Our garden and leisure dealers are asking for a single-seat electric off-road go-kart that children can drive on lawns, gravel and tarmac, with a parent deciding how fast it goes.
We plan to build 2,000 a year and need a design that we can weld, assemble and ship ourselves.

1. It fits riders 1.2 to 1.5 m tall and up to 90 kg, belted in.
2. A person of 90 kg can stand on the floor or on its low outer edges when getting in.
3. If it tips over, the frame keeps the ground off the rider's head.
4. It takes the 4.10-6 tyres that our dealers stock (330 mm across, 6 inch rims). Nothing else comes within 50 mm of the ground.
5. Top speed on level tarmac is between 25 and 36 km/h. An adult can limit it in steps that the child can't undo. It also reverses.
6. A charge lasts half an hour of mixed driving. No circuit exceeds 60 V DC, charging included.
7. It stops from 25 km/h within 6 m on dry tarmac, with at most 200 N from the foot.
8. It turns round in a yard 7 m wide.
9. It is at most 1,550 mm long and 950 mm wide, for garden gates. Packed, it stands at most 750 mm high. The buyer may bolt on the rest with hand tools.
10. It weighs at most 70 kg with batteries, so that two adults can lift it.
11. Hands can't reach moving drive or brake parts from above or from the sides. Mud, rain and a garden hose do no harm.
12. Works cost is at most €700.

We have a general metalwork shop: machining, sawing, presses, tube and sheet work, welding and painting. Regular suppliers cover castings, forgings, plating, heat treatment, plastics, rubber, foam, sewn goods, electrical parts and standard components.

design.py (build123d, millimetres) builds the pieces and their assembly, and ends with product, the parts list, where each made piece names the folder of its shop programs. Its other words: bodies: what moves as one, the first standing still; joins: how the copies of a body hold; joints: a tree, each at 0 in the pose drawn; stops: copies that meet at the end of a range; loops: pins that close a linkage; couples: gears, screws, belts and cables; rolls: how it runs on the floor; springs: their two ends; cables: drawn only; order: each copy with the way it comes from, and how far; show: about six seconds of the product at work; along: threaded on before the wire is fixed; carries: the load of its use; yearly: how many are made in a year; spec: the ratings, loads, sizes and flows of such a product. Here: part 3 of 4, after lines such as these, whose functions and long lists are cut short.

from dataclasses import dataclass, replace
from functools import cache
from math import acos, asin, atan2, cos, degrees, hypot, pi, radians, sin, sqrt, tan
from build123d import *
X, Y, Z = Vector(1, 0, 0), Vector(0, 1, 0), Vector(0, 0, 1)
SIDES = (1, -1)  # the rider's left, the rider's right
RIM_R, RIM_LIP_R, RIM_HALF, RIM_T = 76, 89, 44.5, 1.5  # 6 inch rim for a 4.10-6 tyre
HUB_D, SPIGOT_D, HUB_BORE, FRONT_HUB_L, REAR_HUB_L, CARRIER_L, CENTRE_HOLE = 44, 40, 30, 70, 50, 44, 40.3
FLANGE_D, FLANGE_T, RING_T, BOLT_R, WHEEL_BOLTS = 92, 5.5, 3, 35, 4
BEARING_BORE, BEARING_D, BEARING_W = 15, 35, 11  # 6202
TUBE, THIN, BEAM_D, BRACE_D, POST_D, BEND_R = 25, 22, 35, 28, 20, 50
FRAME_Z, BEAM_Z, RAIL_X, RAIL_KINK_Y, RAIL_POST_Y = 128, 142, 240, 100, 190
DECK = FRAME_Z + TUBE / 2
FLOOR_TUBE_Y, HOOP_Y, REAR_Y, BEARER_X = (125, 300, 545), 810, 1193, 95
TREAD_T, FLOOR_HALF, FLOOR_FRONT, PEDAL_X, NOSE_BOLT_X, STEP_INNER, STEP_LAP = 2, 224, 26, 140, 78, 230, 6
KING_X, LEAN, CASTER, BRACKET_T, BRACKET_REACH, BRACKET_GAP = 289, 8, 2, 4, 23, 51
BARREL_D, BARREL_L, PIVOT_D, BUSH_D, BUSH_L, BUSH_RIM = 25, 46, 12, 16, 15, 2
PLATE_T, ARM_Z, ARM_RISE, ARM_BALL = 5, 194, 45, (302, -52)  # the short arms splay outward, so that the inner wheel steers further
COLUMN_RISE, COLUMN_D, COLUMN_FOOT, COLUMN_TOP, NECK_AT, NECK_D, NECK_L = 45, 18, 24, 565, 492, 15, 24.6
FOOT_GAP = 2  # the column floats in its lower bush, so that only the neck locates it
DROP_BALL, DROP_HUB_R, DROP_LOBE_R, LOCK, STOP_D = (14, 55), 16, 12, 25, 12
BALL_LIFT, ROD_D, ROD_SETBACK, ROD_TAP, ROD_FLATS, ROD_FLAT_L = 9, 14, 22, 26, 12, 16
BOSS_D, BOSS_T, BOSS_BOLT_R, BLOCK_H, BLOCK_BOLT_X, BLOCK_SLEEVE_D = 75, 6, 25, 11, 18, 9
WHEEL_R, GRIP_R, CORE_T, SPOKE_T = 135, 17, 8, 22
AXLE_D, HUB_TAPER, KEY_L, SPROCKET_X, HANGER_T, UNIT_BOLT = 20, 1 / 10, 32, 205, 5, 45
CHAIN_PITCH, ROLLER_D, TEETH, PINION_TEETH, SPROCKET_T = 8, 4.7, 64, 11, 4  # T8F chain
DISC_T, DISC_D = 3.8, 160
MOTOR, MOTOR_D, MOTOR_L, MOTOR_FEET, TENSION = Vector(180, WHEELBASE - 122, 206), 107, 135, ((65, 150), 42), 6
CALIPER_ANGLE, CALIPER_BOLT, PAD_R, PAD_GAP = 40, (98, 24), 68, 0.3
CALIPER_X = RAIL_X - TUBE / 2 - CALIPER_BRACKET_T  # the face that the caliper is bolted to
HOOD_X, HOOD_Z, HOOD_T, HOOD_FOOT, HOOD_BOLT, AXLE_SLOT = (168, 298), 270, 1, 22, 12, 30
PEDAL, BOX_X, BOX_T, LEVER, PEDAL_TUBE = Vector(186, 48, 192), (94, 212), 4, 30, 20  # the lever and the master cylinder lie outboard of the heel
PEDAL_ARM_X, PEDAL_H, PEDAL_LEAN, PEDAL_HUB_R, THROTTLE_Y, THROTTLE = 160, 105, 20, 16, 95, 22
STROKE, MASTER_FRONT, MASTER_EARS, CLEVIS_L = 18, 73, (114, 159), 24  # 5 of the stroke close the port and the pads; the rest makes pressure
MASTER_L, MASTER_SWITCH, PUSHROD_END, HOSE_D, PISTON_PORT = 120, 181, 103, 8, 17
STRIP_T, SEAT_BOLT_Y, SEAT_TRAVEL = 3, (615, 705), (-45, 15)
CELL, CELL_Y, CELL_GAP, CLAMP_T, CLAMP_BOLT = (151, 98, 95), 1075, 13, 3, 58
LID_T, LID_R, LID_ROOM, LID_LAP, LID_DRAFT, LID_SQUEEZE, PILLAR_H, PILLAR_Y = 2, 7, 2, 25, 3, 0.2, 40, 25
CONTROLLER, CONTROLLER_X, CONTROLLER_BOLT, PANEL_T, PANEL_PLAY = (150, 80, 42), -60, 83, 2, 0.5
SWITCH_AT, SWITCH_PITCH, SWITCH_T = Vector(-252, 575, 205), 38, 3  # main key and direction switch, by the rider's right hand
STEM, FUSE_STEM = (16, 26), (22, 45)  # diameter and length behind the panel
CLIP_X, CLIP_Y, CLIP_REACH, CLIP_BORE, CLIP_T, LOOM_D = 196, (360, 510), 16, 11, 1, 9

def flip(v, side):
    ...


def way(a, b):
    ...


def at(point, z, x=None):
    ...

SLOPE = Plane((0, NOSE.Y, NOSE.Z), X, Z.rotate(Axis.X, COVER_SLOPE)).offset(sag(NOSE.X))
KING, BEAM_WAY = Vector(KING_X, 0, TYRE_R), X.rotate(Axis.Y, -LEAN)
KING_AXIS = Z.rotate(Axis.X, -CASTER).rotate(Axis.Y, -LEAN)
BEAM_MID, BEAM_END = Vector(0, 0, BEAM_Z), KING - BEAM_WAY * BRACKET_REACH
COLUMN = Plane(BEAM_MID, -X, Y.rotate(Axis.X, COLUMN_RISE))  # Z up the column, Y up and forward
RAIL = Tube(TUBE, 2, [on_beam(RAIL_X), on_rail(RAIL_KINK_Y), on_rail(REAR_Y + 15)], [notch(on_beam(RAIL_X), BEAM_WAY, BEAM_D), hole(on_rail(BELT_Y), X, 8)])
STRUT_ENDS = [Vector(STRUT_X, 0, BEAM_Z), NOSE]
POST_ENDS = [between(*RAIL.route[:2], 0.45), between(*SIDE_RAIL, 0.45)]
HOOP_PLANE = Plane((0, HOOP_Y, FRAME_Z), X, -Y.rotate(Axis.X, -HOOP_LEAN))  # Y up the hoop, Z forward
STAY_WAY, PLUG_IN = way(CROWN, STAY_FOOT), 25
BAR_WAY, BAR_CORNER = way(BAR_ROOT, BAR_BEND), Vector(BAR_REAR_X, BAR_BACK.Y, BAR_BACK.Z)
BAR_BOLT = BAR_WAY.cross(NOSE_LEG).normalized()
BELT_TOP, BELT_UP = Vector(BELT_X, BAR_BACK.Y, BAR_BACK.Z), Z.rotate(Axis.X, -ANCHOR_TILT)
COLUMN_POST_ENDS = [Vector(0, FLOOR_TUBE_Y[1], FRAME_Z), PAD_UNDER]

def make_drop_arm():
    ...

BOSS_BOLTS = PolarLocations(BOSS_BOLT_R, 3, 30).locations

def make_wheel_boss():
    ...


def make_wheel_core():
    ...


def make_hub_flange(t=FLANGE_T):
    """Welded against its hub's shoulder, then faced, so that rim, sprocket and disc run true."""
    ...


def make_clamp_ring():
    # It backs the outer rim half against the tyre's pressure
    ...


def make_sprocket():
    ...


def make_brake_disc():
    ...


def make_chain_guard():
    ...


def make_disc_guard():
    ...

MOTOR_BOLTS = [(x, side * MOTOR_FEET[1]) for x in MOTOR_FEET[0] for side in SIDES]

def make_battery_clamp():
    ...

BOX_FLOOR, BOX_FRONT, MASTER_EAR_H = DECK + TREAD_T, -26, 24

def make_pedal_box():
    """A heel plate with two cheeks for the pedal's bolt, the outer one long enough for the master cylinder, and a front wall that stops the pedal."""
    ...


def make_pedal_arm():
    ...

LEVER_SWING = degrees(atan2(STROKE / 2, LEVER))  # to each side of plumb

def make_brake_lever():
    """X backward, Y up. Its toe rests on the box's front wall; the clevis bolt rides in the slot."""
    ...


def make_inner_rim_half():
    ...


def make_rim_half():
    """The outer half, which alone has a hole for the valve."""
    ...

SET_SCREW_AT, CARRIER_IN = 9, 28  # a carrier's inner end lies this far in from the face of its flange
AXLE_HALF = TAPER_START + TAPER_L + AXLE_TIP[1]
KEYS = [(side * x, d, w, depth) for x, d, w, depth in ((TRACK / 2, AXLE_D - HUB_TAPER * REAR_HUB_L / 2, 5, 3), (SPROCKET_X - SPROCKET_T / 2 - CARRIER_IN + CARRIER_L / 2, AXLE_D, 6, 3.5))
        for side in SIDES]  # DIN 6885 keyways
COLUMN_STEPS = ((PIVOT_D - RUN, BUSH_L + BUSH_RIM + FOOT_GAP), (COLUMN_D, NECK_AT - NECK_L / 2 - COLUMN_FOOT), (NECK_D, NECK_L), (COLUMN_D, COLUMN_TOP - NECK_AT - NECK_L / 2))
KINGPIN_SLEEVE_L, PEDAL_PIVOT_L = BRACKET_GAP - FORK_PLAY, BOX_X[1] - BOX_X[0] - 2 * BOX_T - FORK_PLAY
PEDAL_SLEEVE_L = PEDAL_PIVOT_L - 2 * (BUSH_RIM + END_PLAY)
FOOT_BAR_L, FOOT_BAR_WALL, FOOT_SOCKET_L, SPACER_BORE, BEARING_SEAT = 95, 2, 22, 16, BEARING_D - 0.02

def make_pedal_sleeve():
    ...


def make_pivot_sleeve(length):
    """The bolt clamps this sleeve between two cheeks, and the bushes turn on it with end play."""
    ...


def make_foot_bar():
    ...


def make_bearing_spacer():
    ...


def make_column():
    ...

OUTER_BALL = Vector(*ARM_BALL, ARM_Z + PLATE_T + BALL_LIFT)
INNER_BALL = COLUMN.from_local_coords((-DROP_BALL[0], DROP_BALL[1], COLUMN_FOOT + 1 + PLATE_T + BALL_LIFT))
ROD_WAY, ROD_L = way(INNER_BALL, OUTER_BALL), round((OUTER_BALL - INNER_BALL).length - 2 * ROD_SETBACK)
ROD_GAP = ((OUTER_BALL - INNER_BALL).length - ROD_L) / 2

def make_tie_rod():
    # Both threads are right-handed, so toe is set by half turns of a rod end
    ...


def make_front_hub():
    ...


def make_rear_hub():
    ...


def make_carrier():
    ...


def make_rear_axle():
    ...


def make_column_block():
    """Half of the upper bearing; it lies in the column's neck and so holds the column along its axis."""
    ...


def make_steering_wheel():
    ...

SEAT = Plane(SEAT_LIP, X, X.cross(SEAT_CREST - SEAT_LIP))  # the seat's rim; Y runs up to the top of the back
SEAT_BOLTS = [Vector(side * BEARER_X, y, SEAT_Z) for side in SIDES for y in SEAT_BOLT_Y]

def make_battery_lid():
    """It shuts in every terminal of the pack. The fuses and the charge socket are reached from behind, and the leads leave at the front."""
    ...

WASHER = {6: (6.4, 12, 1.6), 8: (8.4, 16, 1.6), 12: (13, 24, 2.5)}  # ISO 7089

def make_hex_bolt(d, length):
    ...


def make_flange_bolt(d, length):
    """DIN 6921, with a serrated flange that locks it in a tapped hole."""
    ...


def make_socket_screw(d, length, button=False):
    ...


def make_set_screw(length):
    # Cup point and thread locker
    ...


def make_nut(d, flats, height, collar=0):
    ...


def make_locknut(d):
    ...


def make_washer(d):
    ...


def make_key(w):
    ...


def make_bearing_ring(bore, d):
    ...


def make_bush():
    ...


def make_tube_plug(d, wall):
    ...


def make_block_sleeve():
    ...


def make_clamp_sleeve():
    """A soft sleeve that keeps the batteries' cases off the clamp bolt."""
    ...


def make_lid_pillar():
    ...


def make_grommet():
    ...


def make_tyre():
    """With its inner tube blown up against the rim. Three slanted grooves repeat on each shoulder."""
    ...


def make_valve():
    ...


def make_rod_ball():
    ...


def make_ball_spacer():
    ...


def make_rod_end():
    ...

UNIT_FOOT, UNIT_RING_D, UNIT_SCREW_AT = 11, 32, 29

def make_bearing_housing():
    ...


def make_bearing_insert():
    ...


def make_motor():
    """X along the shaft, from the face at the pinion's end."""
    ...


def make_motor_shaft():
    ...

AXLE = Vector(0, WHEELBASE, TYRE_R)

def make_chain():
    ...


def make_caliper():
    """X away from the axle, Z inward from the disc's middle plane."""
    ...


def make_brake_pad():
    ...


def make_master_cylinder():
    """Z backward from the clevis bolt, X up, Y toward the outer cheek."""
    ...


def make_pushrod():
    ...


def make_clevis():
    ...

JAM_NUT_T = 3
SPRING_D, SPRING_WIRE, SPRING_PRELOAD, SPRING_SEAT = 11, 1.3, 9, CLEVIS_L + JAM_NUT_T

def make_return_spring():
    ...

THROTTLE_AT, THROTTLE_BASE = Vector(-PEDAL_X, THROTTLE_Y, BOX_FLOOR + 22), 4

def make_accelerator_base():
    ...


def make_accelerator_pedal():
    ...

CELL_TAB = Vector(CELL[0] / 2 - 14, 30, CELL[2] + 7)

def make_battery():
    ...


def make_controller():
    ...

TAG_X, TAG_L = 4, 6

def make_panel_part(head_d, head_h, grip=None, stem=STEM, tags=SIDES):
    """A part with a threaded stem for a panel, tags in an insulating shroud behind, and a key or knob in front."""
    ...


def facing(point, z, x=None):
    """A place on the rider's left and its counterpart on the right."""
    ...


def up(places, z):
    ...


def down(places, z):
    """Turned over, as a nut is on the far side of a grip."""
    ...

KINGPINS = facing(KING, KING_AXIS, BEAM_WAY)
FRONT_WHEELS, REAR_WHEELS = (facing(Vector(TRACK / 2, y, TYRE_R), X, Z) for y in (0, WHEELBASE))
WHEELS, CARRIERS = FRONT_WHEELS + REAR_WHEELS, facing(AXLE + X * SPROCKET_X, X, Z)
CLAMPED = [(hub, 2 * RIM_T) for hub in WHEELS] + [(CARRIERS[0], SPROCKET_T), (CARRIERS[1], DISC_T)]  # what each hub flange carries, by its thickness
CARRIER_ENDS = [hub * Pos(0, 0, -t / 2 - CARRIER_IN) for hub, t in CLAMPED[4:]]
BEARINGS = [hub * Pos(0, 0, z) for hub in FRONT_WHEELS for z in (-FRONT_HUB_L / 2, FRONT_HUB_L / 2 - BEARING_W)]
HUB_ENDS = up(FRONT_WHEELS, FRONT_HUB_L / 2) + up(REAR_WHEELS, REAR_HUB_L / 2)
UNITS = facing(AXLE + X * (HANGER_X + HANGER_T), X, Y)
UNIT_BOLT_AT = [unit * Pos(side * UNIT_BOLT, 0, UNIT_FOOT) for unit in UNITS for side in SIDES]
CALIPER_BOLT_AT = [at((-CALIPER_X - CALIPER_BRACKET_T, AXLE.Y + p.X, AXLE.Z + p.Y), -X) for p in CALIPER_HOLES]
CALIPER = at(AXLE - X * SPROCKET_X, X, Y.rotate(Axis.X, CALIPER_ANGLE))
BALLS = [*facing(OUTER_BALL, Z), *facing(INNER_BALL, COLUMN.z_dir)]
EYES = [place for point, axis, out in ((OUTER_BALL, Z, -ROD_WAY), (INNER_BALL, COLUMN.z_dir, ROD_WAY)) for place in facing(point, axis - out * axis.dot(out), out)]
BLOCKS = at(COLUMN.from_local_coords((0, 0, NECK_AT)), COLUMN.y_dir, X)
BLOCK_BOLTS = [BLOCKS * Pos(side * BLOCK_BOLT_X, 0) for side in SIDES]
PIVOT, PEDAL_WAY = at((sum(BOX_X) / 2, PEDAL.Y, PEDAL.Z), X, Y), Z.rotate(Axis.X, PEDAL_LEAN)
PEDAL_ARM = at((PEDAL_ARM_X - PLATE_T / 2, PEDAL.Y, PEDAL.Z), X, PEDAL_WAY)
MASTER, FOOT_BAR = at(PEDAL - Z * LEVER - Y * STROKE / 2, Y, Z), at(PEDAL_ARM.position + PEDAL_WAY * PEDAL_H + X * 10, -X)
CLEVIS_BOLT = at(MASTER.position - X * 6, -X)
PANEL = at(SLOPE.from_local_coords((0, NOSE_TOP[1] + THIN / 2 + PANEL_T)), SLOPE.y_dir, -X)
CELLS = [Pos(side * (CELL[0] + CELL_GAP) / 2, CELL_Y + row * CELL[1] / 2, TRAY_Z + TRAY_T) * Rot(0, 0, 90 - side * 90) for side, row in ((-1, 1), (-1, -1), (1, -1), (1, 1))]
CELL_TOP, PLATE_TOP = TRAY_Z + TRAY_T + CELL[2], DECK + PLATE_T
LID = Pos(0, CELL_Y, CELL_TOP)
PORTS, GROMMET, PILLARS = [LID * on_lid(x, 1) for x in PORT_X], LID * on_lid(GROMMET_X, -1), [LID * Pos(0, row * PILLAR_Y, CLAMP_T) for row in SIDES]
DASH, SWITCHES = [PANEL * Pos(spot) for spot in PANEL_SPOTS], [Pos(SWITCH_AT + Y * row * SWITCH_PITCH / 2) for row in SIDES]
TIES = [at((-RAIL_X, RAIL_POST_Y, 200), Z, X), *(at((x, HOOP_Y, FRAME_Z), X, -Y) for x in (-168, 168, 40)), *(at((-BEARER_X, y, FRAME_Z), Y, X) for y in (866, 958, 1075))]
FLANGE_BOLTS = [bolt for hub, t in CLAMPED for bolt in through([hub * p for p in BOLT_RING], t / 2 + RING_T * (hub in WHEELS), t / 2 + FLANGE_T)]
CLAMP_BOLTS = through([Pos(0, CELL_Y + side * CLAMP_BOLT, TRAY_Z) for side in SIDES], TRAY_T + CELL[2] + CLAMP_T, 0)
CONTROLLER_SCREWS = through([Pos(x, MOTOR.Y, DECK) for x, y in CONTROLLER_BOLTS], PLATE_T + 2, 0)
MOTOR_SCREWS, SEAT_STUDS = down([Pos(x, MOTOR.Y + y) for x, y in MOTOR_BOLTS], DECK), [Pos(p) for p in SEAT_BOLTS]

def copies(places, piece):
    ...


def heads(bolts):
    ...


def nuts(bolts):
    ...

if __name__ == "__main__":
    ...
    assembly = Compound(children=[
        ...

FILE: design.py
        *copies([*down(KINGPINS, BARREL_L / 2 + BUSH_RIM), *up(KINGPINS, -BARREL_L / 2 - BUSH_RIM), *down([COLUMN.location], COLUMN_FOOT - FOOT_GAP),
                 *up([PIVOT], -PEDAL_SLEEVE_L / 2 - BUSH_RIM), *down([PIVOT], PEDAL_SLEEVE_L / 2 + BUSH_RIM)], make_bush()),  # Bush

        *copies(up(KINGPINS, -KINGPIN_SLEEVE_L / 2), make_pivot_sleeve(KINGPIN_SLEEVE_L)),  # Kingpin sleeve
        *copies(up(KINGPINS, BRACKET_GAP / 2 + BRACKET_T), make_hex_bolt(8, 70)),  # Kingpin
        *copies(down(KINGPINS, -BRACKET_GAP / 2 - BRACKET_T), make_locknut(8)),  # Kingpin nut
        COLUMN.location * Pos(0, 0, COLUMN_FOOT - COLUMN_STEPS[0][1]) * make_column(),  # Column
        COLUMN.location * Pos(0, 0, COLUMN_FOOT + 1) * make_drop_arm(),  # Drop arm
        COLUMN.location * Pos(0, 0, COLUMN_TOP - BOSS_T) * make_wheel_boss(),  # Wheel boss
        COLUMN.location * Pos(0, 0, COLUMN_TOP) * make_wheel_core(),  # Wheel core
        COLUMN.location * Pos(0, 0, COLUMN_TOP + CORE_T / 2) * make_steering_wheel(),  # Steering wheel
        *copies([COLUMN.location * Pos(0, 0, COLUMN_TOP + CORE_T) * p for p in BOSS_BOLTS], make_flange_bolt(6, 16)),  # Boss screw
        *copies([BLOCKS, *down([BLOCKS], 0)], make_column_block()),  # Column block
        *copies(up(BLOCK_BOLTS, -BLOCK_H), make_block_sleeve()),  # Block sleeve
        *copies(up(BLOCK_BOLTS, BLOCK_H), make_flange_bolt(6, 30)),  # Block bolt
        *copies(facing(INNER_BALL + ROD_WAY * ROD_GAP, ROD_WAY, ROD_WAY.cross(Z)), make_tie_rod()),  # Tie rod
        *copies(EYES, make_rod_end()),  # Rod end
        *copies(BALLS, make_rod_ball()),  # Rod ball
        *copies([eye * Pos(ROD_GAP, 0, 0) * Rot(0, -90, 0) for eye in EYES], make_nut(8, 13, 4)),  # Jam nut
        *copies(up(BALLS, -BALL_LIFT), make_ball_spacer()),  # Ball spacer
        *copies(up(BALLS, 6), make_socket_screw(8, 30)),  # Rod screw
        *copies(down(BALLS, -BALL_LIFT - PLATE_T), make_locknut(8)),  # Rod nut
        *copies([Pos(wheel.position) * at((0, 0, 0), X, Z) for wheel in WHEELS], make_tyre()),  # Tyre
        *copies(WHEELS, make_valve()),  # Valve
        *copies(WHEELS, make_rim_half()),  # Rim half

        *copies(down(WHEELS, 0), make_inner_rim_half()),  # Inner rim half
        *copies([hub * Pos(0, 0, -t / 2 - FLANGE_T) for hub, t in CLAMPED], make_hub_flange()),  # Hub flange
        *copies(up(WHEELS, RIM_T), make_clamp_ring()),  # Clamp ring
        *copies(heads(FLANGE_BOLTS), make_hex_bolt(8, 25)),  # Flange bolt
        *copies(nuts(FLANGE_BOLTS), make_locknut(8)),  # Flange nut
        *copies(up(FRONT_WHEELS, -FRONT_HUB_L / 2), make_front_hub()),  # Front hub
        *copies(BEARINGS, make_bearing_ring(BEARING_BORE, 21.4)),  # Inner ring
        *copies(BEARINGS, make_bearing_ring(21.5, BEARING_D)),  # Outer ring
        *copies(up(FRONT_WHEELS, BEARING_W - FRONT_HUB_L / 2), make_bearing_spacer()),  # Bearing spacer
        *copies(up(REAR_WHEELS, -REAR_HUB_L / 2), make_rear_hub()),  # Rear hub
        *copies(HUB_ENDS, make_washer(12)),  # Axle washer
        *copies(up(HUB_ENDS, WASHER[12][2]), make_locknut(12)),  # Axle nut
        at(AXLE - X * AXLE_HALF, X, Z) * make_rear_axle(),  # Rear axle
        *copies([Pos(AXLE + X * x + Z * (d / 2 - depth)) for x, d, w, depth in KEYS[:2]], make_key(5)),  # Hub key
        *copies([Pos(AXLE + X * x + Z * (d / 2 - depth)) for x, d, w, depth in KEYS[2:]], make_key(6)),  # Carrier key
        *copies(CARRIER_ENDS, make_carrier()),  # Carrier
        *copies([hub * at((0, AXLE_D / 2 + 10, SET_SCREW_AT), Y) for hub in CARRIER_ENDS], make_set_screw(10)),  # Carrier screw
        CARRIERS[0] * Pos(0, 0, -SPROCKET_T / 2) * make_sprocket(),  # Sprocket
        CARRIERS[1] * Pos(0, 0, -DISC_T / 2) * make_brake_disc(),  # Brake disc
        *copies(UNITS, make_bearing_housing()),  # Bearing housing
        *copies(UNITS, make_bearing_insert()),  # Bearing insert
        *copies([unit * at((0, AXLE_D / 2 + 6, UNIT_SCREW_AT), Y) for unit in UNITS], make_set_screw(6)),  # Insert screw
        *copies(UNIT_BOLT_AT, make_hex_bolt(10, 30)),  # Housing bolt
        *copies(down(UNIT_BOLT_AT, -UNIT_FOOT - HANGER_T), make_locknut(10)),  # Housing nut
        Pos(MOTOR) * make_motor(),  # Motor
        at((SPROCKET_X, MOTOR.Y, MOTOR.Z), X) * make_motor_shaft(),  # Motor shaft
        *copies(MOTOR_SCREWS, make_flange_bolt(6, 16)),  # Motor bolt
        at(AXLE + X * SPROCKET_X, X, MOTOR - AXLE - X * MOTOR.X) * make_chain(),  # Chain
        at((sum(HOOD_X) / 2, AXLE.Y, HOOD_Z), -Z, -X) * make_chain_guard(),  # Chain guard
        at((-sum(HOOD_X) / 2, AXLE.Y, HOOD_Z), -Z, -X) * make_disc_guard(),  # Disc guard
        *copies(CALIPER_BOLT_AT, make_flange_bolt(8, 20)),  # Hanger bolt
        CALIPER * make_caliper(),  # Caliper
        CALIPER * Pos(PAD_R, 0, DISC_T / 2 + PAD_GAP) * make_brake_pad(),  # Brake pad
        Pos(PEDAL.X, PEDAL.Y, BOX_FLOOR) * make_pedal_box(),  # Pedal box
        PIVOT * Pos(0, 0, -PEDAL_SLEEVE_L / 2) * make_pedal_sleeve(),  # Pedal sleeve
        PEDAL_ARM * make_pedal_arm(),  # Pedal arm
        at(PEDAL - X * PLATE_T / 2, X, Y) * make_brake_lever(),  # Brake lever
        FOOT_BAR * make_foot_bar(),  # Foot bar
        *copies(down([FOOT_BAR], 0) + up([FOOT_BAR], FOOT_BAR_L), make_tube_plug(PEDAL_TUBE, FOOT_BAR_WALL)),  # Pedal plug
        PIVOT * Pos(0, 0, -PEDAL_PIVOT_L / 2) * make_pivot_sleeve(PEDAL_PIVOT_L),  # Pedal pivot
        *copies(down([PIVOT], (BOX_X[0] - BOX_X[1]) / 2), make_hex_bolt(8, 130)),  # Pedal bolt
        *copies(up([PIVOT], (BOX_X[1] - BOX_X[0]) / 2), make_locknut(8)),  # Pedal nut
        MASTER * make_master_cylinder(),  # Master cylinder
        MASTER * make_pushrod(),  # Pushrod
        MASTER * make_clevis(),  # Clevis
        MASTER * Pos(0, 0, CLEVIS_L) * make_nut(6, 10, JAM_NUT_T),  # Pushrod nut
        MASTER * Pos(0, 0, SPRING_SEAT) * make_return_spring(),  # Return spring
        *copies([MASTER * at((MASTER_EAR_H, BOX_X[1] - PEDAL.X, z), Y) for z in MASTER_EARS], make_flange_bolt(6, 16)),  # Master bolt
        CLEVIS_BOLT * make_hex_bolt(6, 20),  # Clevis bolt
        *copies(down([CLEVIS_BOLT], -12), make_locknut(6)),  # Clevis nut
        Pos(THROTTLE_AT) * make_accelerator_base(),  # Accelerator base
        Pos(THROTTLE_AT) * make_accelerator_pedal(),  # Accelerator pedal
        *copies(CELLS, make_battery()),  # Battery
        LID * make_battery_clamp(),  # Battery clamp
        *copies(heads(CLAMP_BOLTS), make_socket_screw(6, 110)),  # Clamp bolt
        *copies(nuts(CLAMP_BOLTS), make_locknut(6)),  # Clamp nut
        *copies(up(heads(CLAMP_BOLTS), -CLAMP_T - CELL[2]), make_clamp_sleeve()),  # Clamp sleeve
        *copies(PILLARS, make_lid_pillar()),  # Lid pillar
        LID * make_battery_lid(),  # Battery lid
        *copies(up(PILLARS, PILLAR_H + LID_T - LID_SQUEEZE), make_washer(6)),  # Lid washer
        *copies(up(PILLARS, PILLAR_H + LID_T - LID_SQUEEZE + WASHER[6][2]), make_socket_screw(6, 12, button=True)),  # Lid screw
        GROMMET * make_grommet(),  # Grommet
        Pos(CONTROLLER_X, MOTOR.Y, PLATE_TOP) * make_controller(),  # Controller
        *copies(heads(CONTROLLER_SCREWS), make_socket_screw(6, 16)),  # Controller screw
        *copies(nuts(CONTROLLER_SCREWS), make_locknut(6)),  # Controller nut
        SWITCHES[0] * make_panel_part(22, 4, (22, 28)),  # Key switch
        SWITCHES[1] * make_panel_part(24, 6, (20, 12)),  # Direction switch
        DASH[0] * make_panel_part(22, 4, (22, 28), tags=(-1, 0, 1)),  # Speed key
        DASH[1] * make_panel_part(32, 8),  # Battery gauge
        PORTS[0] * make_panel_part(29, 18, stem=FUSE_STEM),  # Main fuse
        PORTS[1] * make_panel_part(20, 14),  # Control fuse
        PORTS[2] * make_panel_part(20, 14),  # Charging fuse
        PORTS[3] * make_panel_part(19, 4),  # Charge socket
        *copies(down(SWITCHES, -SWITCH_T) + down(DASH, -PANEL_T) + down(PORTS[1:], -LID_T), make_nut(STEM[0], 19, 4)),  # Panel nut
        *copies(down(PORTS[:1], -LID_T), make_nut(FUSE_STEM[0], 27, 5)),  # Fuse nut
    ])

# ---- The product

BLACK, ZINC, RED = "#0e0e10 paint", "zinc steel", "#c0201e paint"
S235, S355 = "mild steel S235", "structural steel S355"
MADE = {
    (S355, BLACK): "Front beam, Left rail, Right rail, Floor tube, Cross tube, Bearer, Side guard, Nose strut, Left brace, Right brace, Bumper, Left post, Right post, Left nose tube, "
                   "Right nose tube, Dash bow, Bar socket, Hoop socket, Stay post, Column post, Roll hoop, Stay socket, Stay, Side bar, Column socket, Stop pin, Seat rail, "
                   "Kingpin bracket, Axle hanger, Caliper bracket, Pedal box, Skid",
    (S235, BLACK): "Column pad, Motor plate, Battery tray, Tray foot, Switch panel, Switch bracket, Chain guard, Disc guard, Battery clamp, "
                   "Left rail wall, Right rail wall, Left inner wall, Right inner wall, Motor wall, Axle cover",
    (S355, ZINC): "Barrel, Stub axle, Column, Tie rod, Front hub, Rear hub, Carrier, Bearing spacer, Kingpin sleeve, Pedal pivot, Left steering arm, Right steering arm, Clamp ring",
    (S235, ZINC): "Dust shield, Drop arm, Wheel boss, Hub flange, Seat strip",
    ("aluminium 6061-T6", "aluminium"): "Wheel core",
    (S355, RED): "Pedal sleeve, Pedal arm, Brake lever, Foot bar",
    ("steel DC01", BLACK): "Rim half, Inner rim half",
    ("steel C45", ZINC): "Rear axle, Sprocket",
    ("stainless steel 420", "stainless steel"): "Brake disc",
    ("stainless steel 304", "stainless steel"): "Return spring",
    ("aluminium 5052-H32", "aluminium"): "Floor, Left step, Right step",
    ("acetal (POM)", "#c8c8c4 plastic"): "Column block",
    ("ASA", "black plastic"): "Seat shell, Battery lid",
    ("foam", "#26272a foam"): "Sleeve, Seat pad, Steering wheel",
    ("fabric", "#414144 fabric"): "Nose cover",
    ("fabric", "#2c2c2e fabric"): "Cover hem, Seat cover",
}
STANDARD = {
    "ISO7380 M6x12": "Clip screw, Lid screw", "ISO7380 M6x35": "Tube bolt", "ISO7380 M6x40": "Base bolt", "ISO7380 M6x50": "Floor bolt",
    "ISO4762 M6x16": "Controller screw", "ISO4762 M6x55": "Cross bolt", "ISO4762 M6x110": "Clamp bolt", "ISO4762 M8x30": "Rod screw",
    "ISO4017 M6x20": "Clevis bolt", "ISO4017 M8x25": "Flange bolt", "ISO4017 M8x40": "Belt bolt", "ISO4017 M8x70": "Kingpin", "ISO4017 M8x130": "Pedal bolt", "ISO4017 M10x30": "Housing bolt",
    "ISO7040 M6": "Floor nut, Tube nut, Base nut, Clip nut, Cross nut, Clevis nut, Clamp nut, Controller nut",
    "ISO7040 M8": "Seat nut, Belt nut, Rod nut, Flange nut, Kingpin nut, Pedal nut", "ISO7040 M10": "Housing nut", "ISO7040 M12": "Axle nut",
    "ISO4035 M6": "Pushrod nut", "ISO4035 M8": "Jam nut", "ISO7089 M8": "Seat washer", "ISO7089 M12": "Axle washer",
    "ISO4026 M6x10": "Carrier screw", "ISO4026 M6x6": "Insert screw", "BEARING 6202": "Inner ring, Outer ring",  # ordered as 6202-2RS, with seals on both sides
}


def unit(name, material, finish, grams, *threads):
    return {"bought": name, "material": material, "finish": finish, "grams": grams, "threads": list(threads)}


def thread(male, d, start, end, pitch=None):
    return {"male": male, "d": d, "pitch": pitch or {6: 1, 8: 1.25, 12: 1.75}[d], "from": start, "to": end}


TYRE, ROD_END, FLANGE_UNIT = "tyre 4.10-6 with inner tube", "rod end M8 male, ISO 12240-4", "flange bearing unit UCFL204"
DRIVE, THROTTLE_UNIT = "brushless motor 48 V 1000 W 3000 rpm with 11-tooth T8F pinion", "Hall accelerator pedal 5 V with return spring and stops"
MASTER_UNIT, CALIPER_UNIT = f"master cylinder, bore 12.7, stroke {STROKE}, with reservoir, boot and pressure switch", "hydraulic floating brake caliper, bore 32, with pads"
HARNESS = "four-point harness, 38 mm webbing, with buckle, adjusters and sewn-in end plates"
STEM_THREAD, FUSE_THREAD = (thread(True, d, (0, 0, 0), (0, 0, -length), 1) for d, length in (STEM, FUSE_STEM))
UNITS_BOUGHT = {
    "Tyre": unit(TYRE, "rubber NR", "#1d1d1f rubber", 1700),
    "Valve": unit(TYRE, "rubber NR", "black rubber", 10),
    "Rod end": unit(ROD_END, "steel", ZINC, 28, thread(True, 8, (15, 0, 0), (42, 0, 0))),

    "Rod ball": unit(ROD_END, "steel", "chrome", 10),
    "Bush": unit("flanged plain bush 12 x 16 x 17", "acetal (POM)", "#c8c8c4 plastic", 2.4),
    "Ball spacer": unit("rod end spacer 8 x 12 x 3", "steel", ZINC, 1.4),
    "Bearing housing": unit(FLANGE_UNIT, "cast iron", "dark grey paint", 330),
    "Bearing insert": unit(FLANGE_UNIT, "steel", "steel", 130, thread(False, 6, (0, AXLE_D / 2, UNIT_SCREW_AT), (0, UNIT_RING_D / 2, UNIT_SCREW_AT))),
    "Hub key": unit("parallel key DIN 6885 A 5x5x32", "steel", "steel", 6),
    "Carrier key": unit("parallel key DIN 6885 A 6x6x32", "steel", "steel", 9),
    "Motor": unit(DRIVE, "aluminium", "aluminium", 3400, *(thread(False, 6, (x - MOTOR.X, y, PLATE_TOP - MOTOR.Z), (x - MOTOR.X, y, PLATE_TOP - MOTOR.Z + 9)) for x, y in MOTOR_BOLTS)),
    "Motor shaft": unit(DRIVE, "steel", "steel", 75),
    "Chain": unit("roller chain T8F, 74 links with clip link", "steel", "blackened steel", 130),
    "Caliper": unit(CALIPER_UNIT, "aluminium", RED, 450, *(thread(False, 8, *((CALIPER_BOLT[0], side * CALIPER_BOLT[1], SPROCKET_X - CALIPER_X + z) for z in (0, 19))) for side in SIDES)),
    "Brake pad": unit(CALIPER_UNIT, "steel", "steel", 60),
    "Master cylinder": unit(MASTER_UNIT, "aluminium", "black paint", 250, *(thread(False, 6, *((MASTER_EAR_H, BOX_X[1] - BOX_T - PEDAL.X - y, z) for y in (0, 17))) for z in MASTER_EARS)),
    "Pushrod": unit(MASTER_UNIT, "steel", ZINC, 16, thread(True, 6, (0, 0, CLEVIS_L - 11), (0, 0, CLEVIS_L + 8))),
    "Clevis": unit("clevis DIN 71752 G 6x12", "steel", ZINC, 15, thread(False, 6, (0, 0, CLEVIS_L - 11.5), (0, 0, CLEVIS_L))),
    "Accelerator base": unit(THROTTLE_UNIT, "steel", "black paint", 350),
    "Accelerator pedal": unit(THROTTLE_UNIT, "PA6-GF30", "black plastic", 100),
    "Battery": unit("sealed lead-acid battery 12 V 12 Ah", "ABS", "black plastic", 3800),
    "Controller": unit("brushless motor controller 48 V 1000 W 30 A, three speeds, reverse, brake cut-off", "aluminium", "aluminium", 600),
    "Key switch": unit("key switch 60 V 2 A, 16 mm", "zinc", "black plastic", 40, STEM_THREAD),
    "Speed key": unit("key switch, three positions, 60 V 2 A, 16 mm", "zinc", "black plastic", 40, STEM_THREAD),
    "Direction switch": unit("rotary selector switch 60 V 2 A, 16 mm", "PA6", "black plastic", 20, STEM_THREAD),
    "Battery gauge": unit("battery gauge 48 V, 16 mm", "ABS", "black plastic", 20, STEM_THREAD),
    "Main fuse": unit("panel fuse holder with DC fuse 10 x 38, 32 A", "bakelite", "black plastic", 45, FUSE_THREAD),
    "Charging fuse": unit("panel fuse holder with DC fuse 6.3 x 32, 5 A", "bakelite", "black plastic", 15, STEM_THREAD),
    "Control fuse": unit("panel fuse holder with DC fuse 6.3 x 32, 2 A", "bakelite", "black plastic", 15, STEM_THREAD),
    "Fuse nut": unit("panel nut M22x1", "brass", "chrome", 9, thread(False, FUSE_STEM[0], (0, 0, 0), (0, 0, 5), 1)),
    "Charge socket": unit("charge socket GX16, 60 V 5 A, with cap", "zinc", "chrome", 15, STEM_THREAD),
    "Panel nut": unit("panel nut M16x1", "brass", "chrome", 4, thread(False, 16, (0, 0, 0), (0, 0, 4), 1)),
    "Seat bolt": unit("carriage bolt DIN 603 M8x30", "steel", ZINC, 21, thread(True, 8, (0, 0, -5), (0, 0, -30))),
    "Harness": unit(HARNESS, "fabric", "#1c1c1e fabric", 450),
    "Anchor plate": unit(HARNESS, "steel", ZINC, 42),
    "Clamp sleeve": unit("rubber hose 6.4 x 12, 95 long", "rubber EPDM", "black rubber", 9),
    "Lid pillar": unit("hexagon spacer M6 x 40, male and female", "steel", ZINC, 25, thread(True, 6, (0, 0, 0), (0, 0, -8)), thread(False, 6, (0, 0, PILLAR_H), (0, 0, PILLAR_H - 14))),
    "Lid washer": unit("sealing washer 6.4 x 12 x 1.6", "rubber EPDM", "black rubber", 0.2),
    "Grommet": unit("cable grommet 12 x 18 for a 2 mm wall", "rubber EPDM", "black rubber", 2),
    "Cable clip": unit("rubber-lined P-clip DIN 3016, 11 x 12", "steel", ZINC, 9),
    "Loom strap": unit("hook-and-loop strap 12 mm", "fabric", "#1c1c1e fabric", 2),
    **{name: unit(f"serrated flange bolt DIN 6921 M{d}x{length}", "steel", ZINC, d * d * (length + 16) // 180, thread(True, d, (0, 0, 0), (0, 0, -length)))
       for name, d, length in (("Boss screw", 6, 16), ("Motor bolt", 6, 16), ("Master bolt", 6, 16), ("Block bolt", 6, 30), ("Hanger bolt", 8, 20))},
    "Strap": unit("hook-and-loop strap 25 mm", "fabric", "#1c1c1e fabric", 3),
    **{f"{name} plug": unit(f"ribbed plug for tube {size}", "TPE", "black rubber", 3) for name, size in (("Tube", "25 x 2"), ("Stay", "22 x 1.5"), ("Pedal", "20 x 2"))},
    "Block sleeve": unit("spacer sleeve 6.2 x 9 x 22", "steel", ZINC, 6),
}
pieces = {name: {"folder": name.lower().replace(" ", "_"), "material": material, "finish": finish} for (material, finish), names in MADE.items() for name in names.split(", ")}
pieces |= {name: {"bought": part, "finish": ZINC} for part, names in STANDARD.items() for name in names.split(", ")} | UNITS_BOUGHT


def each(names, *numbers):
    """Copies by name: each("Bush, Barrel", 1, 2). Without numbers, the first of each."""
    return [f"{name}-{k}" for name in names.split(", ") for k in numbers or [1]]


def four(k):
    return range(4 * k - 3, 4 * k + 1)


HANDS = ((1, "Left", 1), (2, "Right", -1))  # copy number, name, side
bodies = {
    "frame": each("Front beam"),
    "column": each("Column, Drop arm, Wheel boss, Wheel core, Steering wheel") + each("Boss screw", 1, 2, 3) + each("Rod ball, Ball spacer, Rod screw, Rod nut", 3, 4),
    "axle": each("Rear axle, Sprocket, Brake disc") + each("Rear hub, Hub key, Carrier key, Carrier, Carrier screw, Bearing insert, Insert screw", 1, 2)
    + each("Tyre, Valve, Rim half, Inner rim half, Clamp ring, Axle washer, Axle nut", 3, 4) + each("Hub flange", 3, 4, 5, 6) + each("Flange bolt, Flange nut", *range(9, 25)),
    "rotor": each("Motor shaft"),
    "brake pedal": each("Pedal sleeve, Pedal arm, Brake lever, Foot bar") + each("Pedal plug", 1, 2) + each("Bush", 6, 7),
    "pushrod": each("Pushrod, Pushrod nut, Clevis, Clevis bolt, Clevis nut"),
    "brake pad": each("Brake pad"),
    "accelerator": each("Accelerator pedal"),
    "seat": each("Seat shell, Seat pad, Seat cover") + each("Seat strip", 1, 2) + each("Seat bolt, Seat washer, Seat nut", *four(1)),
}
# MIG welds: each piece, and what it is welded to.
welds = [(f"{hand} rail", 1, each("Front beam") + each("Floor tube", 1, 2, 3) + each("Cross tube", 1, 2) + each("Bumper") + each("Side guard, Axle hanger", k) + each(f"{hand} post")) for k, hand, side in HANDS]

welds += [("Front beam", 1, each("Column socket, Left brace, Right brace") + each("Stop pin, Kingpin bracket, Nose strut", 1, 2)),
          ("Bumper", 1, each("Nose strut", 1, 2) + each("Left post, Right post, Left nose tube, Right nose tube")),
          ("Cross tube", 1, each("Bearer, Hoop socket, Seat rail, Skid", 1, 2)), ("Cross tube", 2, each("Bearer, Skid", 1, 2) + each("Stay post")),
          ("Floor tube", 3, each("Seat rail", 1, 2)), ("Column post", 1, ["Floor tube-2", "Column pad-1"]),
          ("Dash bow", 1, each("Left nose tube, Right nose tube, Switch panel")), ("Stay socket", 1, each("Roll hoop, Stay")),
          ("Column", 1, each("Drop arm, Wheel boss")), ("Pedal arm", 1, each("Pedal sleeve, Foot bar")), ("Brake lever", 1, each("Pedal sleeve")),
          ("Battery tray", 1, each("Tray foot", 1, 2)), ("Right rail", 1, each("Switch bracket, Caliper bracket")),
          *((f"{hand} rail", 1, each(f"{hand} rail wall")) for k, hand, side in HANDS), *(("Cross tube", k, each("Left inner wall, Right inner wall")) for k in (1, 2)),
          ("Motor plate", 1, each("Motor wall")), ("Chain guard", 1, each("Axle cover", 1)), ("Disc guard", 1, each("Axle cover", 2))]
welds += [("Hub flange", k + 1, [hub]) for k, hub in enumerate(each("Front hub, Rear hub, Carrier", 1, 2))]
joins = [["Steering wheel-1", "Wheel core-1", "overmould"], *([copy, "Seat pad-1", "glue"] for copy in each("Seat shell, Seat cover")), ["Grommet-1", "Battery lid-1", "snap"],
         ["Bush-5", "Column socket-1", "press"], ["Tube plug-3", "Stay post-1", "press"],
         ["Stay plug-1", "Stay-1", "press"], *([plug, "Foot bar-1", "press"] for plug in each("Pedal plug", 1, 2)),
         *([f"Valve-{k}", f"Tyre-{k}", "glue"] for k in range(1, 5)),  # each valve is vulcanised into its inner tube
         *([copy, "Nose cover-1", "sew"] for copy in each("Cover hem") + each("Strap", *range(1, 12))),
         *([f"Strap-{k + 1}", f"{name}-1", "tie"] for k, name in enumerate(["Bumper"] * 2 + ["Left nose tube", "Right nose tube"] * 3 + ["Dash bow"] * 3)),
         *([f"Loom strap-{k + 1}", copy, "tie"] for k, copy in enumerate(each("Bumper") + each("Cross tube", 1, 1, 1) + each("Bearer", 2, 2, 2))),  # all straps are wrapped round and closed by hook and loop
         *([f"Sleeve-{k}", "Roll hoop-1" if k < 3 else "Side bar-1", "press"] for k in range(1, 7))]
joints = [
    {"name": "steer", "type": "hinge", "on": "frame", "moves": "column", "at": BEAM_MID, "axis": COLUMN.z_dir, "range": [-LOCK, LOCK], "holds_by": "hand"},
    {"name": "motor", "type": "hinge", "on": "frame", "moves": "rotor", "at": MOTOR, "axis": X},
    {"name": "rear axle", "type": "hinge", "on": "frame", "moves": "axle", "at": AXLE, "axis": X},
    {"name": "brake", "type": "hinge", "on": "frame", "moves": "brake pedal", "at": PEDAL, "axis": X, "range": [0, 2 * LEVER_SWING]},
    {"name": "master", "type": "slide", "on": "frame", "moves": "pushrod", "at": MASTER.position, "axis": Y, "range": [0, STROKE]},
    {"name": "pad", "type": "slide", "on": "frame", "moves": "brake pad", "at": (CALIPER * Pos(PAD_R, 0, 0)).position, "axis": -X, "range": [0, PAD_GAP]},
    {"name": "seat", "type": "slide", "on": "frame", "moves": "seat", "at": SEAT_BOLTS[0], "axis": Y, "range": SEAT_TRAVEL, "holds_by": each("Seat shell, Seat rail")},
    # The accelerator's own spring returns it to its stop
    {"name": "throttle", "type": "hinge", "on": "frame", "moves": "accelerator", "at": THROTTLE_AT, "axis": X, "range": [0, THROTTLE], "holds_by": "hand"},
]
loops = [{"between": ["brake pedal", "pushrod"], "type": "slot", "at": MASTER.position, "axis": X, "along": way(MASTER.position, PEDAL)}]
for k, hand, side in HANDS:
    knuckle, wheel, rod = (f"{hand.lower()} {part}" for part in ("knuckle", "wheel", "tie rod"))
    bodies[knuckle] = (each("Barrel, Stub axle, Dust shield, Bearing spacer, Axle washer, Axle nut, Rod ball, Ball spacer, Rod screw, Rod nut", k) + each(f"{hand} steering arm")
                       + each("Bush", k, k + 2) + each("Inner ring", 2 * k - 1, 2 * k))
    bodies[wheel] = each("Tyre, Valve, Front hub, Hub flange, Rim half, Inner rim half, Clamp ring", k) + each("Outer ring", 2 * k - 1, 2 * k) + each("Flange bolt, Flange nut", *four(k))
    bodies[rod] = each("Tie rod", k) + each("Rod end, Jam nut", k, k + 2)
    welds += [("Stub axle", k, each("Barrel, Dust shield", k) + each(f"{hand} steering arm")), ("Nose strut", k, each(f"{hand} brace")),
              ("Bar socket", k, each(f"{hand} nose tube")), ("Bearer", k, each("Motor plate"))]
    joins += [[f"Bush-{k + 5}", "Pedal sleeve-1", "press"], [f"Tube plug-{k}", f"{hand} rail-1", "press"], *([bush, f"Barrel-{k}", "press"] for bush in each("Bush", k, k + 2)),
              *([ring, f"Front hub-{k}", "press"] for ring in each("Outer ring", 2 * k - 1, 2 * k))]
    joints += [{"name": knuckle, "type": "hinge", "on": "frame", "moves": knuckle, "at": flip(KING, side), "axis": flip(KING_AXIS, side), "range": [-31, 31]},  # the tie rod turns it
               {"name": wheel, "type": "hinge", "on": knuckle, "moves": wheel, "at": flip(KING, side), "axis": X},
               {"name": rod, "type": "ball", "on": "column", "moves": rod, "at": flip(INNER_BALL, side), "axis": COLUMN.z_dir,
                "range": {"tilt": [-14, 14], "lean": [-14, 14], "turn": [-60, 60]}}]
    loops += [{"between": [rod, knuckle], "type": "ball", "at": flip(OUTER_BALL, side)}]
joins += [[f"{name}-{k}", other, "weld"] for name, k, others in welds for other in others]


def put(what, direction=None, travel=60, **more):
    return {"put": what, **({"from": direction, "travel": travel} if direction else {}), **more}


def pair(names, direction, travel=60, first=1):
    """One step on the rider's left, and its counterpart on the right."""
    return [put(each(f"{hand} {names[1:]}") if names[0] == "*" else each(names, first + k - 1), flip(direction, side), travel) for k, hand, side in HANDS]


def group(name, *steps):
    return {"group": name, "steps": list(steps)}


def bolted(bolt, nut, numbers, direction, travel=45):
    return [put(each(bolt, *numbers), direction, travel), put(each(nut, *numbers), -direction, 20)]


def flanged(hub, k, out):
    return [put([hub]), put(each("Hub flange", k), out)]


def wheel_steps(k, out):
    return [put(each("Inner rim half", k), out, 90), put(each("Tyre, Valve", k), out, 120), put(each("Rim half", k), out, 80), put(each("Clamp ring", k), out),
            *bolted("Flange bolt", "Flange nut", four(k), out)]


UP_COLUMN, UP_HOOP, UP_STRUT = COLUMN.z_dir, HOOP_PLANE.y_dir, way(*STRUT_ENDS)
FROM_COCKPIT = [Z * 8, Y * 300, Z * 600]
# Each weldment is coated as soon as it is welded, and the foam is moulded onto the wheel's core before it comes to the line
order = [
    put(each("Left rail")), put(each("Floor tube", 1, 2, 3) + each("Cross tube"), -X), put(each("Bearer", 1, 2) + each("Left inner wall, Right inner wall"), Y), put(["Cross tube-2"], -X, 400), put(each("Right rail"), -X),
    put(each("Front beam"), way(*RAIL.route[1::-1])), put(each("Column socket") + each("Stop pin", 1, 2), UP_COLUMN), *pair("Kingpin bracket", BEAM_WAY),
    *pair("Nose strut", UP_STRUT), *pair("*brace", (UP_STRUT + BEAM_WAY).normalized()), *pair("*post", way(*POST_ENDS)),
    put(each("Bumper"), (UP_STRUT - X * UP_STRUT.X).normalized(), 120), *pair("*nose tube", Vector(0.5, 1.2, 1).normalized()), put(each("Dash bow"), SLOPE.y_dir, 150),
    *pair("Bar socket", BAR_WAY), put(each("Switch panel"), SLOPE.y_dir), *pair("Side guard", X), put(each("Caliper bracket"), Z), *pair("*rail wall", -Z), *pair("Axle hanger", X), put(each("Hoop socket", 1, 2), UP_HOOP),
    put(each("Column post"), way(*COLUMN_POST_ENDS)), put(each("Column pad"), COLUMN.y_dir), put(each("Seat rail", 1, 2) + each("Stay post, Motor plate"), Z),
    put(each("Motor wall"), Z), put(each("Skid", 1, 2), -Z), put(each("Switch bracket"), Z),
    put(each("Tube plug", 1, 2), Y), put(["Tube plug-3"], Z),
    put(each("Floor"), path=[Z * 10, Y * 235, UP_HOOP * 140, Y * 200, Z * 400]), put(each("Left step"), Z), put(each("Right step"), path=[Z * 5, X * -80, Z * 100]),
    *bolted("Floor bolt", "Floor nut", (1, 2), Z, 55), *bolted("Tube bolt", "Tube nut", range(1, 9), Z),
    *(group(name, *flanged(f"Carrier-{k}", k + 4, X * side), put(each(name), X * side), *bolted("Flange bolt", "Flange nut", four(k + 4), X * side))
      for (k, hand, side), name in zip(HANDS, ("Sprocket", "Brake disc"))),
    group("axle", put(each("Rear axle")), put(each("Carrier key", 1, 2), Z), put(["@Sprocket"], X, 270), put(["@Brake disc"], -X, 270), put(["Carrier screw-1"], -Y), put(["Carrier screw-2"], Y)),
    put(["@axle"], Z, 200), *pair("Bearing housing, Bearing insert", X, 180), put(each("Housing nut", 1, 2), Z), put(each("Housing bolt", 1, 2), X, 45),
    put(each("Housing nut", 3, 4), Z), put(each("Housing bolt", 3, 4), -X, 45),  # beside the rail walls, the nuts are held in from above
    put(["Insert screw-1"], Z), put(["Insert screw-2"], -Z), put(each("Hub key", 1, 2), Z),
    put(each("Caliper, Brake pad"), Y.rotate(Axis.X, CALIPER_ANGLE)), put(each("Hanger bolt", 1, 2), -X),
    put(each("Motor, Motor shaft"), Z, 120), put(each("Motor bolt", *four(1)), -Z), put(each("Chain"), in_place="wound"),
    put(each("Loom strap", *range(2, 8)), in_place="tied"),
    *(group(name, put(each(name)), put(each("Axle cover", k), X * side)) for (k, hand, side), name in zip(HANDS, ("Chain guard", "Disc guard"))),
    put(["@Chain guard"], Z, 150), put(["@Disc guard"], Z, 150),
    group("tray", put(each("Battery tray")), put(each("Tray foot", 1, 2), -Z)), put(["@tray"], Z, 250), *bolted("Tube bolt", "Tube nut", range(13, 21), Z, 150),
    group("column", put(each("Column")), put(each("Drop arm"), -UP_COLUMN), put(each("Wheel boss"), UP_COLUMN), put(["Column block-1"], COLUMN.y_dir), put(["Column block-2"], -COLUMN.y_dir)),
    put(["Bush-5"], UP_COLUMN), put(["@column"], path=[UP_COLUMN * 30, COLUMN.y_dir * 40, UP_COLUMN * 600]),
    *(put(each(name, 1, 2), COLUMN.y_dir) for name in ("Block sleeve", "Block bolt")),
]
for k, hand, side in HANDS:
    out, axis, rod = X * side, flip(KING_AXIS, side), flip(ROD_WAY, side)
    order += [
        group(f"knuckle {k}", put(each("Barrel", k)), put(each("Stub axle", k), out), put(each("Dust shield", k), out, 110), put(each(f"{hand} steering arm"), -Y.rotate(Axis.X, -ARM_RISE)),
              put(each("Bush", k), axis), put(each("Bush", k + 2), -axis), put(each("Kingpin sleeve", k), axis)),
        put([f"@knuckle {k}"], flip(BEAM_WAY, side)), *bolted("Kingpin", "Kingpin nut", [k], axis, 80),
        *(group(f"eye {n}", put(each("Rod end, Rod ball", n)), put(each("Jam nut", n), along)) for n, along in ((k, -rod), (k + 2, rod))),
        group(f"tie rod {k}", put(each("Tie rod", k)), put([f"@eye {k}"], rod), put([f"@eye {k + 2}"], -rod)),
        put(each("Ball spacer", k), Z, 20), put(each("Ball spacer", k + 2), UP_COLUMN, 20), put([f"@tie rod {k}"], path=[Z * 8, rod * 340]),
        *bolted("Rod screw", "Rod nut", [k], Z), *bolted("Rod screw", "Rod nut", [k + 2], UP_COLUMN),
    ]
order += [
    group("pedal", put(each("Pedal sleeve")), put(each("Pedal arm"), X), put(each("Brake lever"), X), put(each("Foot bar"), -X), put(["Bush-6", "Pedal plug-2"], -X), put(["Bush-7", "Pedal plug-1"], X),
          put(each("Pedal pivot"), X, 120)),
    group("master", put(each("Master cylinder, Pushrod")), put(each("Return spring"), -Y), put(each("Pushrod nut"), -Y), put(each("Clevis"), -Y)),
    group("brake", put(each("Pedal box")), put(["@pedal"], Z, 90), *bolted("Pedal bolt", "Pedal nut", [1], -X, 140), put(["@master"], Y, 200), put(each("Master bolt", 1, 2), X),
          put(each("Clevis bolt"), path=[X * -25, Y * 30, Z * 200]), put(each("Clevis nut"), path=[X * 8.5, Y * 28, Z * 200])),
    put(["@brake"], path=FROM_COCKPIT), put(each("Accelerator base, Accelerator pedal"), path=FROM_COCKPIT),
    put(each("Base bolt", *four(1)), path=[Z * 45, *FROM_COCKPIT[1:]]), put(each("Base nut", *four(1)), -Z, 20),
    put(each("Cable clip", *four(1)), Z), *bolted("Clip screw", "Clip nut", four(1), Z), put(each("Loom strap"), in_place="tied"),
    put(each("Controller"), Z), *bolted("Controller screw", "Controller nut", (1, 2), Z), *(put([cell], Z, 120) for cell in each("Battery", *four(1))),
    put(each("Clamp sleeve", 1, 2), Z, 100), put(each("Battery clamp"), Z), *bolted("Clamp bolt", "Clamp nut", (1, 2), Z, 115), put(each("Lid pillar", 1, 2), Z),
    group("lid", put(each("Battery lid")), put(each("Main fuse, Control fuse, Charging fuse, Charge socket"), Plane(PORTS[0]).z_dir, 70),
          put(each("Panel nut", 5, 6, 7) + each("Fuse nut"), -Plane(PORTS[0]).z_dir), put(each("Grommet"), Plane(GROMMET).z_dir)),
    put(["@lid"], path=[Z * 40, Y * -25, Z * 150]), put(each("Lid washer", 1, 2), Z), put(each("Lid screw", 1, 2), Z),
    group("cover", put(each("Nose cover")), put(each("Cover hem"), SLOPE.z_dir)), put(["@cover"], SLOPE.z_dir, 100), put(each("Strap", *range(1, 12)), in_place="tied"),
    put(each("Speed key, Battery gauge"), SLOPE.y_dir), put(each("Panel nut", 3, 4), -SLOPE.y_dir, 35),
    put(each("Key switch, Direction switch"), Z), put(each("Panel nut", 1, 2), path=[Z * -35, X * -200]),
]
for k, hand, side in HANDS:
    out = X * side
    order += [
        group(f"wheel {k}", *flanged(f"Front hub-{k}", k, out), put(each("Inner ring, Outer ring", 2 * k - 1), -out), put(each("Bearing spacer", k), out),
              put(each("Inner ring, Outer ring", 2 * k), out), *wheel_steps(k, out)),
        group(f"wheel {k + 2}", *flanged(f"Rear hub-{k}", k + 2, out), *wheel_steps(k + 2, out)),
        put([f"@wheel {k}"], out, 130), put([f"@wheel {k + 2}"], out, 130), put(each("Axle washer", k, k + 2), out), put(each("Axle nut", k, k + 2), out),
    ]

order += [
    group("seat", put(each("Seat shell")), put(each("Seat strip", 1, 2), Z), put(each("Seat bolt", *four(1)), Z), put(each("Seat pad"), SEAT.z_dir, 250), put(each("Seat cover"), SEAT.z_dir, 250)),
    put(["@seat"], path=[Z * 25, UP_HOOP * 500]), put(each("Seat washer", *four(1)), -Z), put(each("Seat nut", *four(1)), -Z),
    group("side bar", put(each("Side bar")), put(each("Sleeve", 5, 6), along="Side bar-1"), *pair("Sleeve", -BAR_WAY, 460, first=3)),
    put(["@side bar"], path=[BAR_WAY * 70, Z * 500]), *bolted("Tube bolt", "Tube nut", [9], BAR_BOLT), *bolted("Tube bolt", "Tube nut", [10], flip(BAR_BOLT, -1)),
    group("hoop", put(each("Roll hoop")), put(each("Stay socket"), STAY_WAY), put(each("Stay"), STAY_WAY), put(each("Stay plug"), STAY_WAY), put(each("Sleeve", 1, 2), along="Roll hoop-1")),
    put(["@hoop"], UP_HOOP, 500),
    *(put([f"Tube bolt-{10 + k}"], path=[X * side * -45, UP_HOOP * 220, Y * 450]) for k, hand, side in HANDS), *pair("Tube nut", X, 20, first=11),
    put(each("Cross bolt", 1, 2), -HOOP_PLANE.z_dir, 65), put(each("Cross nut", 1, 2), HOOP_PLANE.z_dir, 18), *bolted("Cross bolt", "Cross nut", [3], -X, 65),
    put(each("Harness") + each("Anchor plate", *four(1)), Z, 500), *bolted("Belt bolt", "Belt nut", (3, 4), BELT_UP), *bolted("Belt bolt", "Belt nut", [1], -X), *bolted("Belt bolt", "Belt nut", [2], X),
    group("steering wheel", put(each("Wheel core")), put(each("Steering wheel"), in_place="poured")), put(["@steering wheel"], UP_COLUMN), put(each("Boss screw", 1, 2, 3), UP_COLUMN),
]


def cable(d, colour, *points):
    points = [Vector(p) for p in points]
    return {"d": d, "finish": f"{colour} rubber", "through": [["frame", p, way(points[max(k - 1, 0)], points[min(k + 1, len(points) - 1)])] for k, p in enumerate(points)]}


def lead(place, x, y, z, out):
    """A terminal, and a point straight out from it."""
    return [(place * Pos(x, y, z + step)).position for step in (0, out)]


def tab(k, pole):
    return lead(CELLS[k], CELL_TAB.X, pole * CELL_TAB.Y, CELL_TAB.Z, 18)


def tag(place, pole, stem=STEM):
    return lead(place, pole * TAG_X, 0, -stem[1] - TAG_L, -14)


def outlet(face, x, z):
    """Where a lead enters the controller, on its front (-1) or rear (1) face."""
    return lead(at((CONTROLLER_X + x, MOTOR.Y + face * CONTROLLER[1] / 2, PLATE_TOP + z), Y * face), 0, 0, 0, 14)[::-1]


def in_clips(side):
    return [Vector(side * (CLIP_X + CLIP_REACH), y + step, DECK + TREAD_T + 2 * CLIP_T + CLIP_BORE / 2) for y in CLIP_Y for step in (-12, 12)]


def in_tie(k, along=1):
    return [(TIES[k] * Pos((TUBE + LOOM_D) / 2, 0, along * step)).position for step in (-10, 10)]


def beside_seat(side):
    """From the floor's rear edge to the front cross tube, inside the lap strap's anchor."""
    return [Vector(side * 208, 580, 148), Vector(side * 204, HOOP_Y - 60, FRAME_Z + 2), *in_tie(1 + (side > 0), -side)]


def bundled(points, k):
    """Each lead has its own place in the bundle."""
    return [Vector(p) + Vector(k % 3 - 1, k // 3 - 1, k // 3 - 1) * 2.2 for p in points]


def in_grommet(x, y):
    return [(GROMMET * Pos(x, y, z)).position for z in (-18, 12)]


def motor_lead(k):
    return lead(at(MOTOR - X * MOTOR_L + Y * (10 * k - 15) + Z * 30, -X), 0, 0, 0, 18)


KEY_LOOP = [(194, 8, -42), (206, -2, -20), (211, -20, 4), (217, -55, 12), (222, -82, -6)]  # the speed key's leads pass over the dash bow
LOOM_REAR = [*beside_seat(-1), (-135, HOOP_Y - 20, 134), (-120, HOOP_Y, 150)]
LOOM = [(-233, 135, 385), (-214, 165, 290), *in_tie(0, -1), (-214, 270, 154), *in_clips(-1), *LOOM_REAR]
SWITCH_LOOM = [(-250, 630, 152), (-222, 640, 152), *LOOM_REAR[1:]]
HOSE_FRONT = [(208, 315, 152), *in_clips(1), *beside_seat(1), *in_tie(3, -1)]
FUSED = tag(PORTS[0], -1, FUSE_STEM)  # all that leaves the pack's plus lies behind the main fuse
cables = [
    *(cable(5, "red", *tab(k, 1), *tab(k + 1, -1)[::-1]) for k in range(3)),  # series links
    cable(5, "red", *tab(3, 1), (128, 1115, 305), *tag(PORTS[0], 1, FUSE_STEM)[::-1]),
    cable(5, "red", *FUSED, (70, 1060, 312), (20, 1005, 314), *in_grommet(3, 0), (-45, 955, 230), *outlet(1, 55, 18)),
    cable(5, "black", *tab(0, -1), (-115, 1060, 314), *in_grommet(-3, 0), (-85, 955, 230), *outlet(1, -55, 18)),
    cable(2.5, "red", *FUSED, (20, 1115, 312), *tag(PORTS[2], 1)[::-1]),  # the charge socket has a fuse of its own
    cable(2.5, "red", *tag(PORTS[2], -1), *tag(PORTS[3], 1)[::-1]),
    cable(2.5, "black", *tag(PORTS[3], -1), (-128, 1128, 305), *tab(0, -1)[::-1]),
    cable(2, "red", *FUSED, *tag(PORTS[1], 1)[::-1]),  # so has the main key, which feeds the controller's logic, and through it the gauge and the other switches
    cable(2, "red", *tag(PORTS[1], -1), (30, 1060, 314), *in_grommet(0, 4), (-75, 940, 230), (-118, 862, 195), *bundled(SWITCH_LOOM, 8)[::-1], *tag(SWITCHES[0], 1)[::-1]),
    *(cable(4, colour, *motor_lead(k), (10 - 8 * k, MOTOR.Y + 42, 225), *outlet(1, 30 - 12 * k, 26)) for k, colour in enumerate(("yellow", "green", "blue", "black"))),
    *(cable(2, "grey", *tag(DASH[k // 3], (1, 0, -1, 1, -1)[k]), *((PANEL * Pos(p) * Pos(0, 0, k)).position for p in KEY_LOOP * (k < 3) or [(190, -66, -46), (222, -80, -12)]),
            *bundled(LOOM, k), *outlet(-1, 6 * k - 65, 20)) for k in range(5)),  # the speed key's low, common and high, and the gauge
    *(cable(2, "grey", *tag(place, pole), *bundled(SWITCH_LOOM, k), *outlet(-1, 6 * k - 65, 20)) for k, place, pole in ((5, SWITCHES[0], -1), (6, SWITCHES[1], 1), (7, SWITCHES[1], -1))),
    cable(4, "black", THROTTLE_AT + Vector(-21, 15, 0), THROTTLE_AT + Vector(-35, 50, -10), *bundled(LOOM[4:], 7), *outlet(-1, -10, 20)),
    *(cable(2, "black", *lead(MASTER * at((0, 3 * side, MASTER_SWITCH), X), 0, 0, 36, 12), (200 + 3 * side, 270, 190), *(Vector(p) + Vector(1.2 * side, 1.2 * side + 1.5, 4.5) for p in HOSE_FRONT),
            (10, HOOP_Y + 3 * side, 152), *outlet(-1, 55 + 4 * side, 20)) for side in SIDES),  # brake switch
]
hose = cable(HOSE_D, "black", *lead(MASTER, 0, 0, PUSHROD_END, 60), *lead(MASTER, 0, 0, MASTER_FRONT + MASTER_L, 25), *HOSE_FRONT, (-5, HOOP_Y - 14, 140), (-35, HOOP_Y, 147), (-66, HOOP_Y + 24, 138),
             *in_tie(4), *in_tie(5), *in_tie(6), (-80, 1108, 142), (-100, 1126, 148), (-135, 1134, 136), (-168, 1137, 133), (-184, 1136, 146), *((CALIPER * Pos(PAD_R, -y, PISTON_PORT)).position for y in (55, 40, 25, 12)))
hose["through"][0][0], hose["through"][-1][0] = "pushrod", "brake pad"
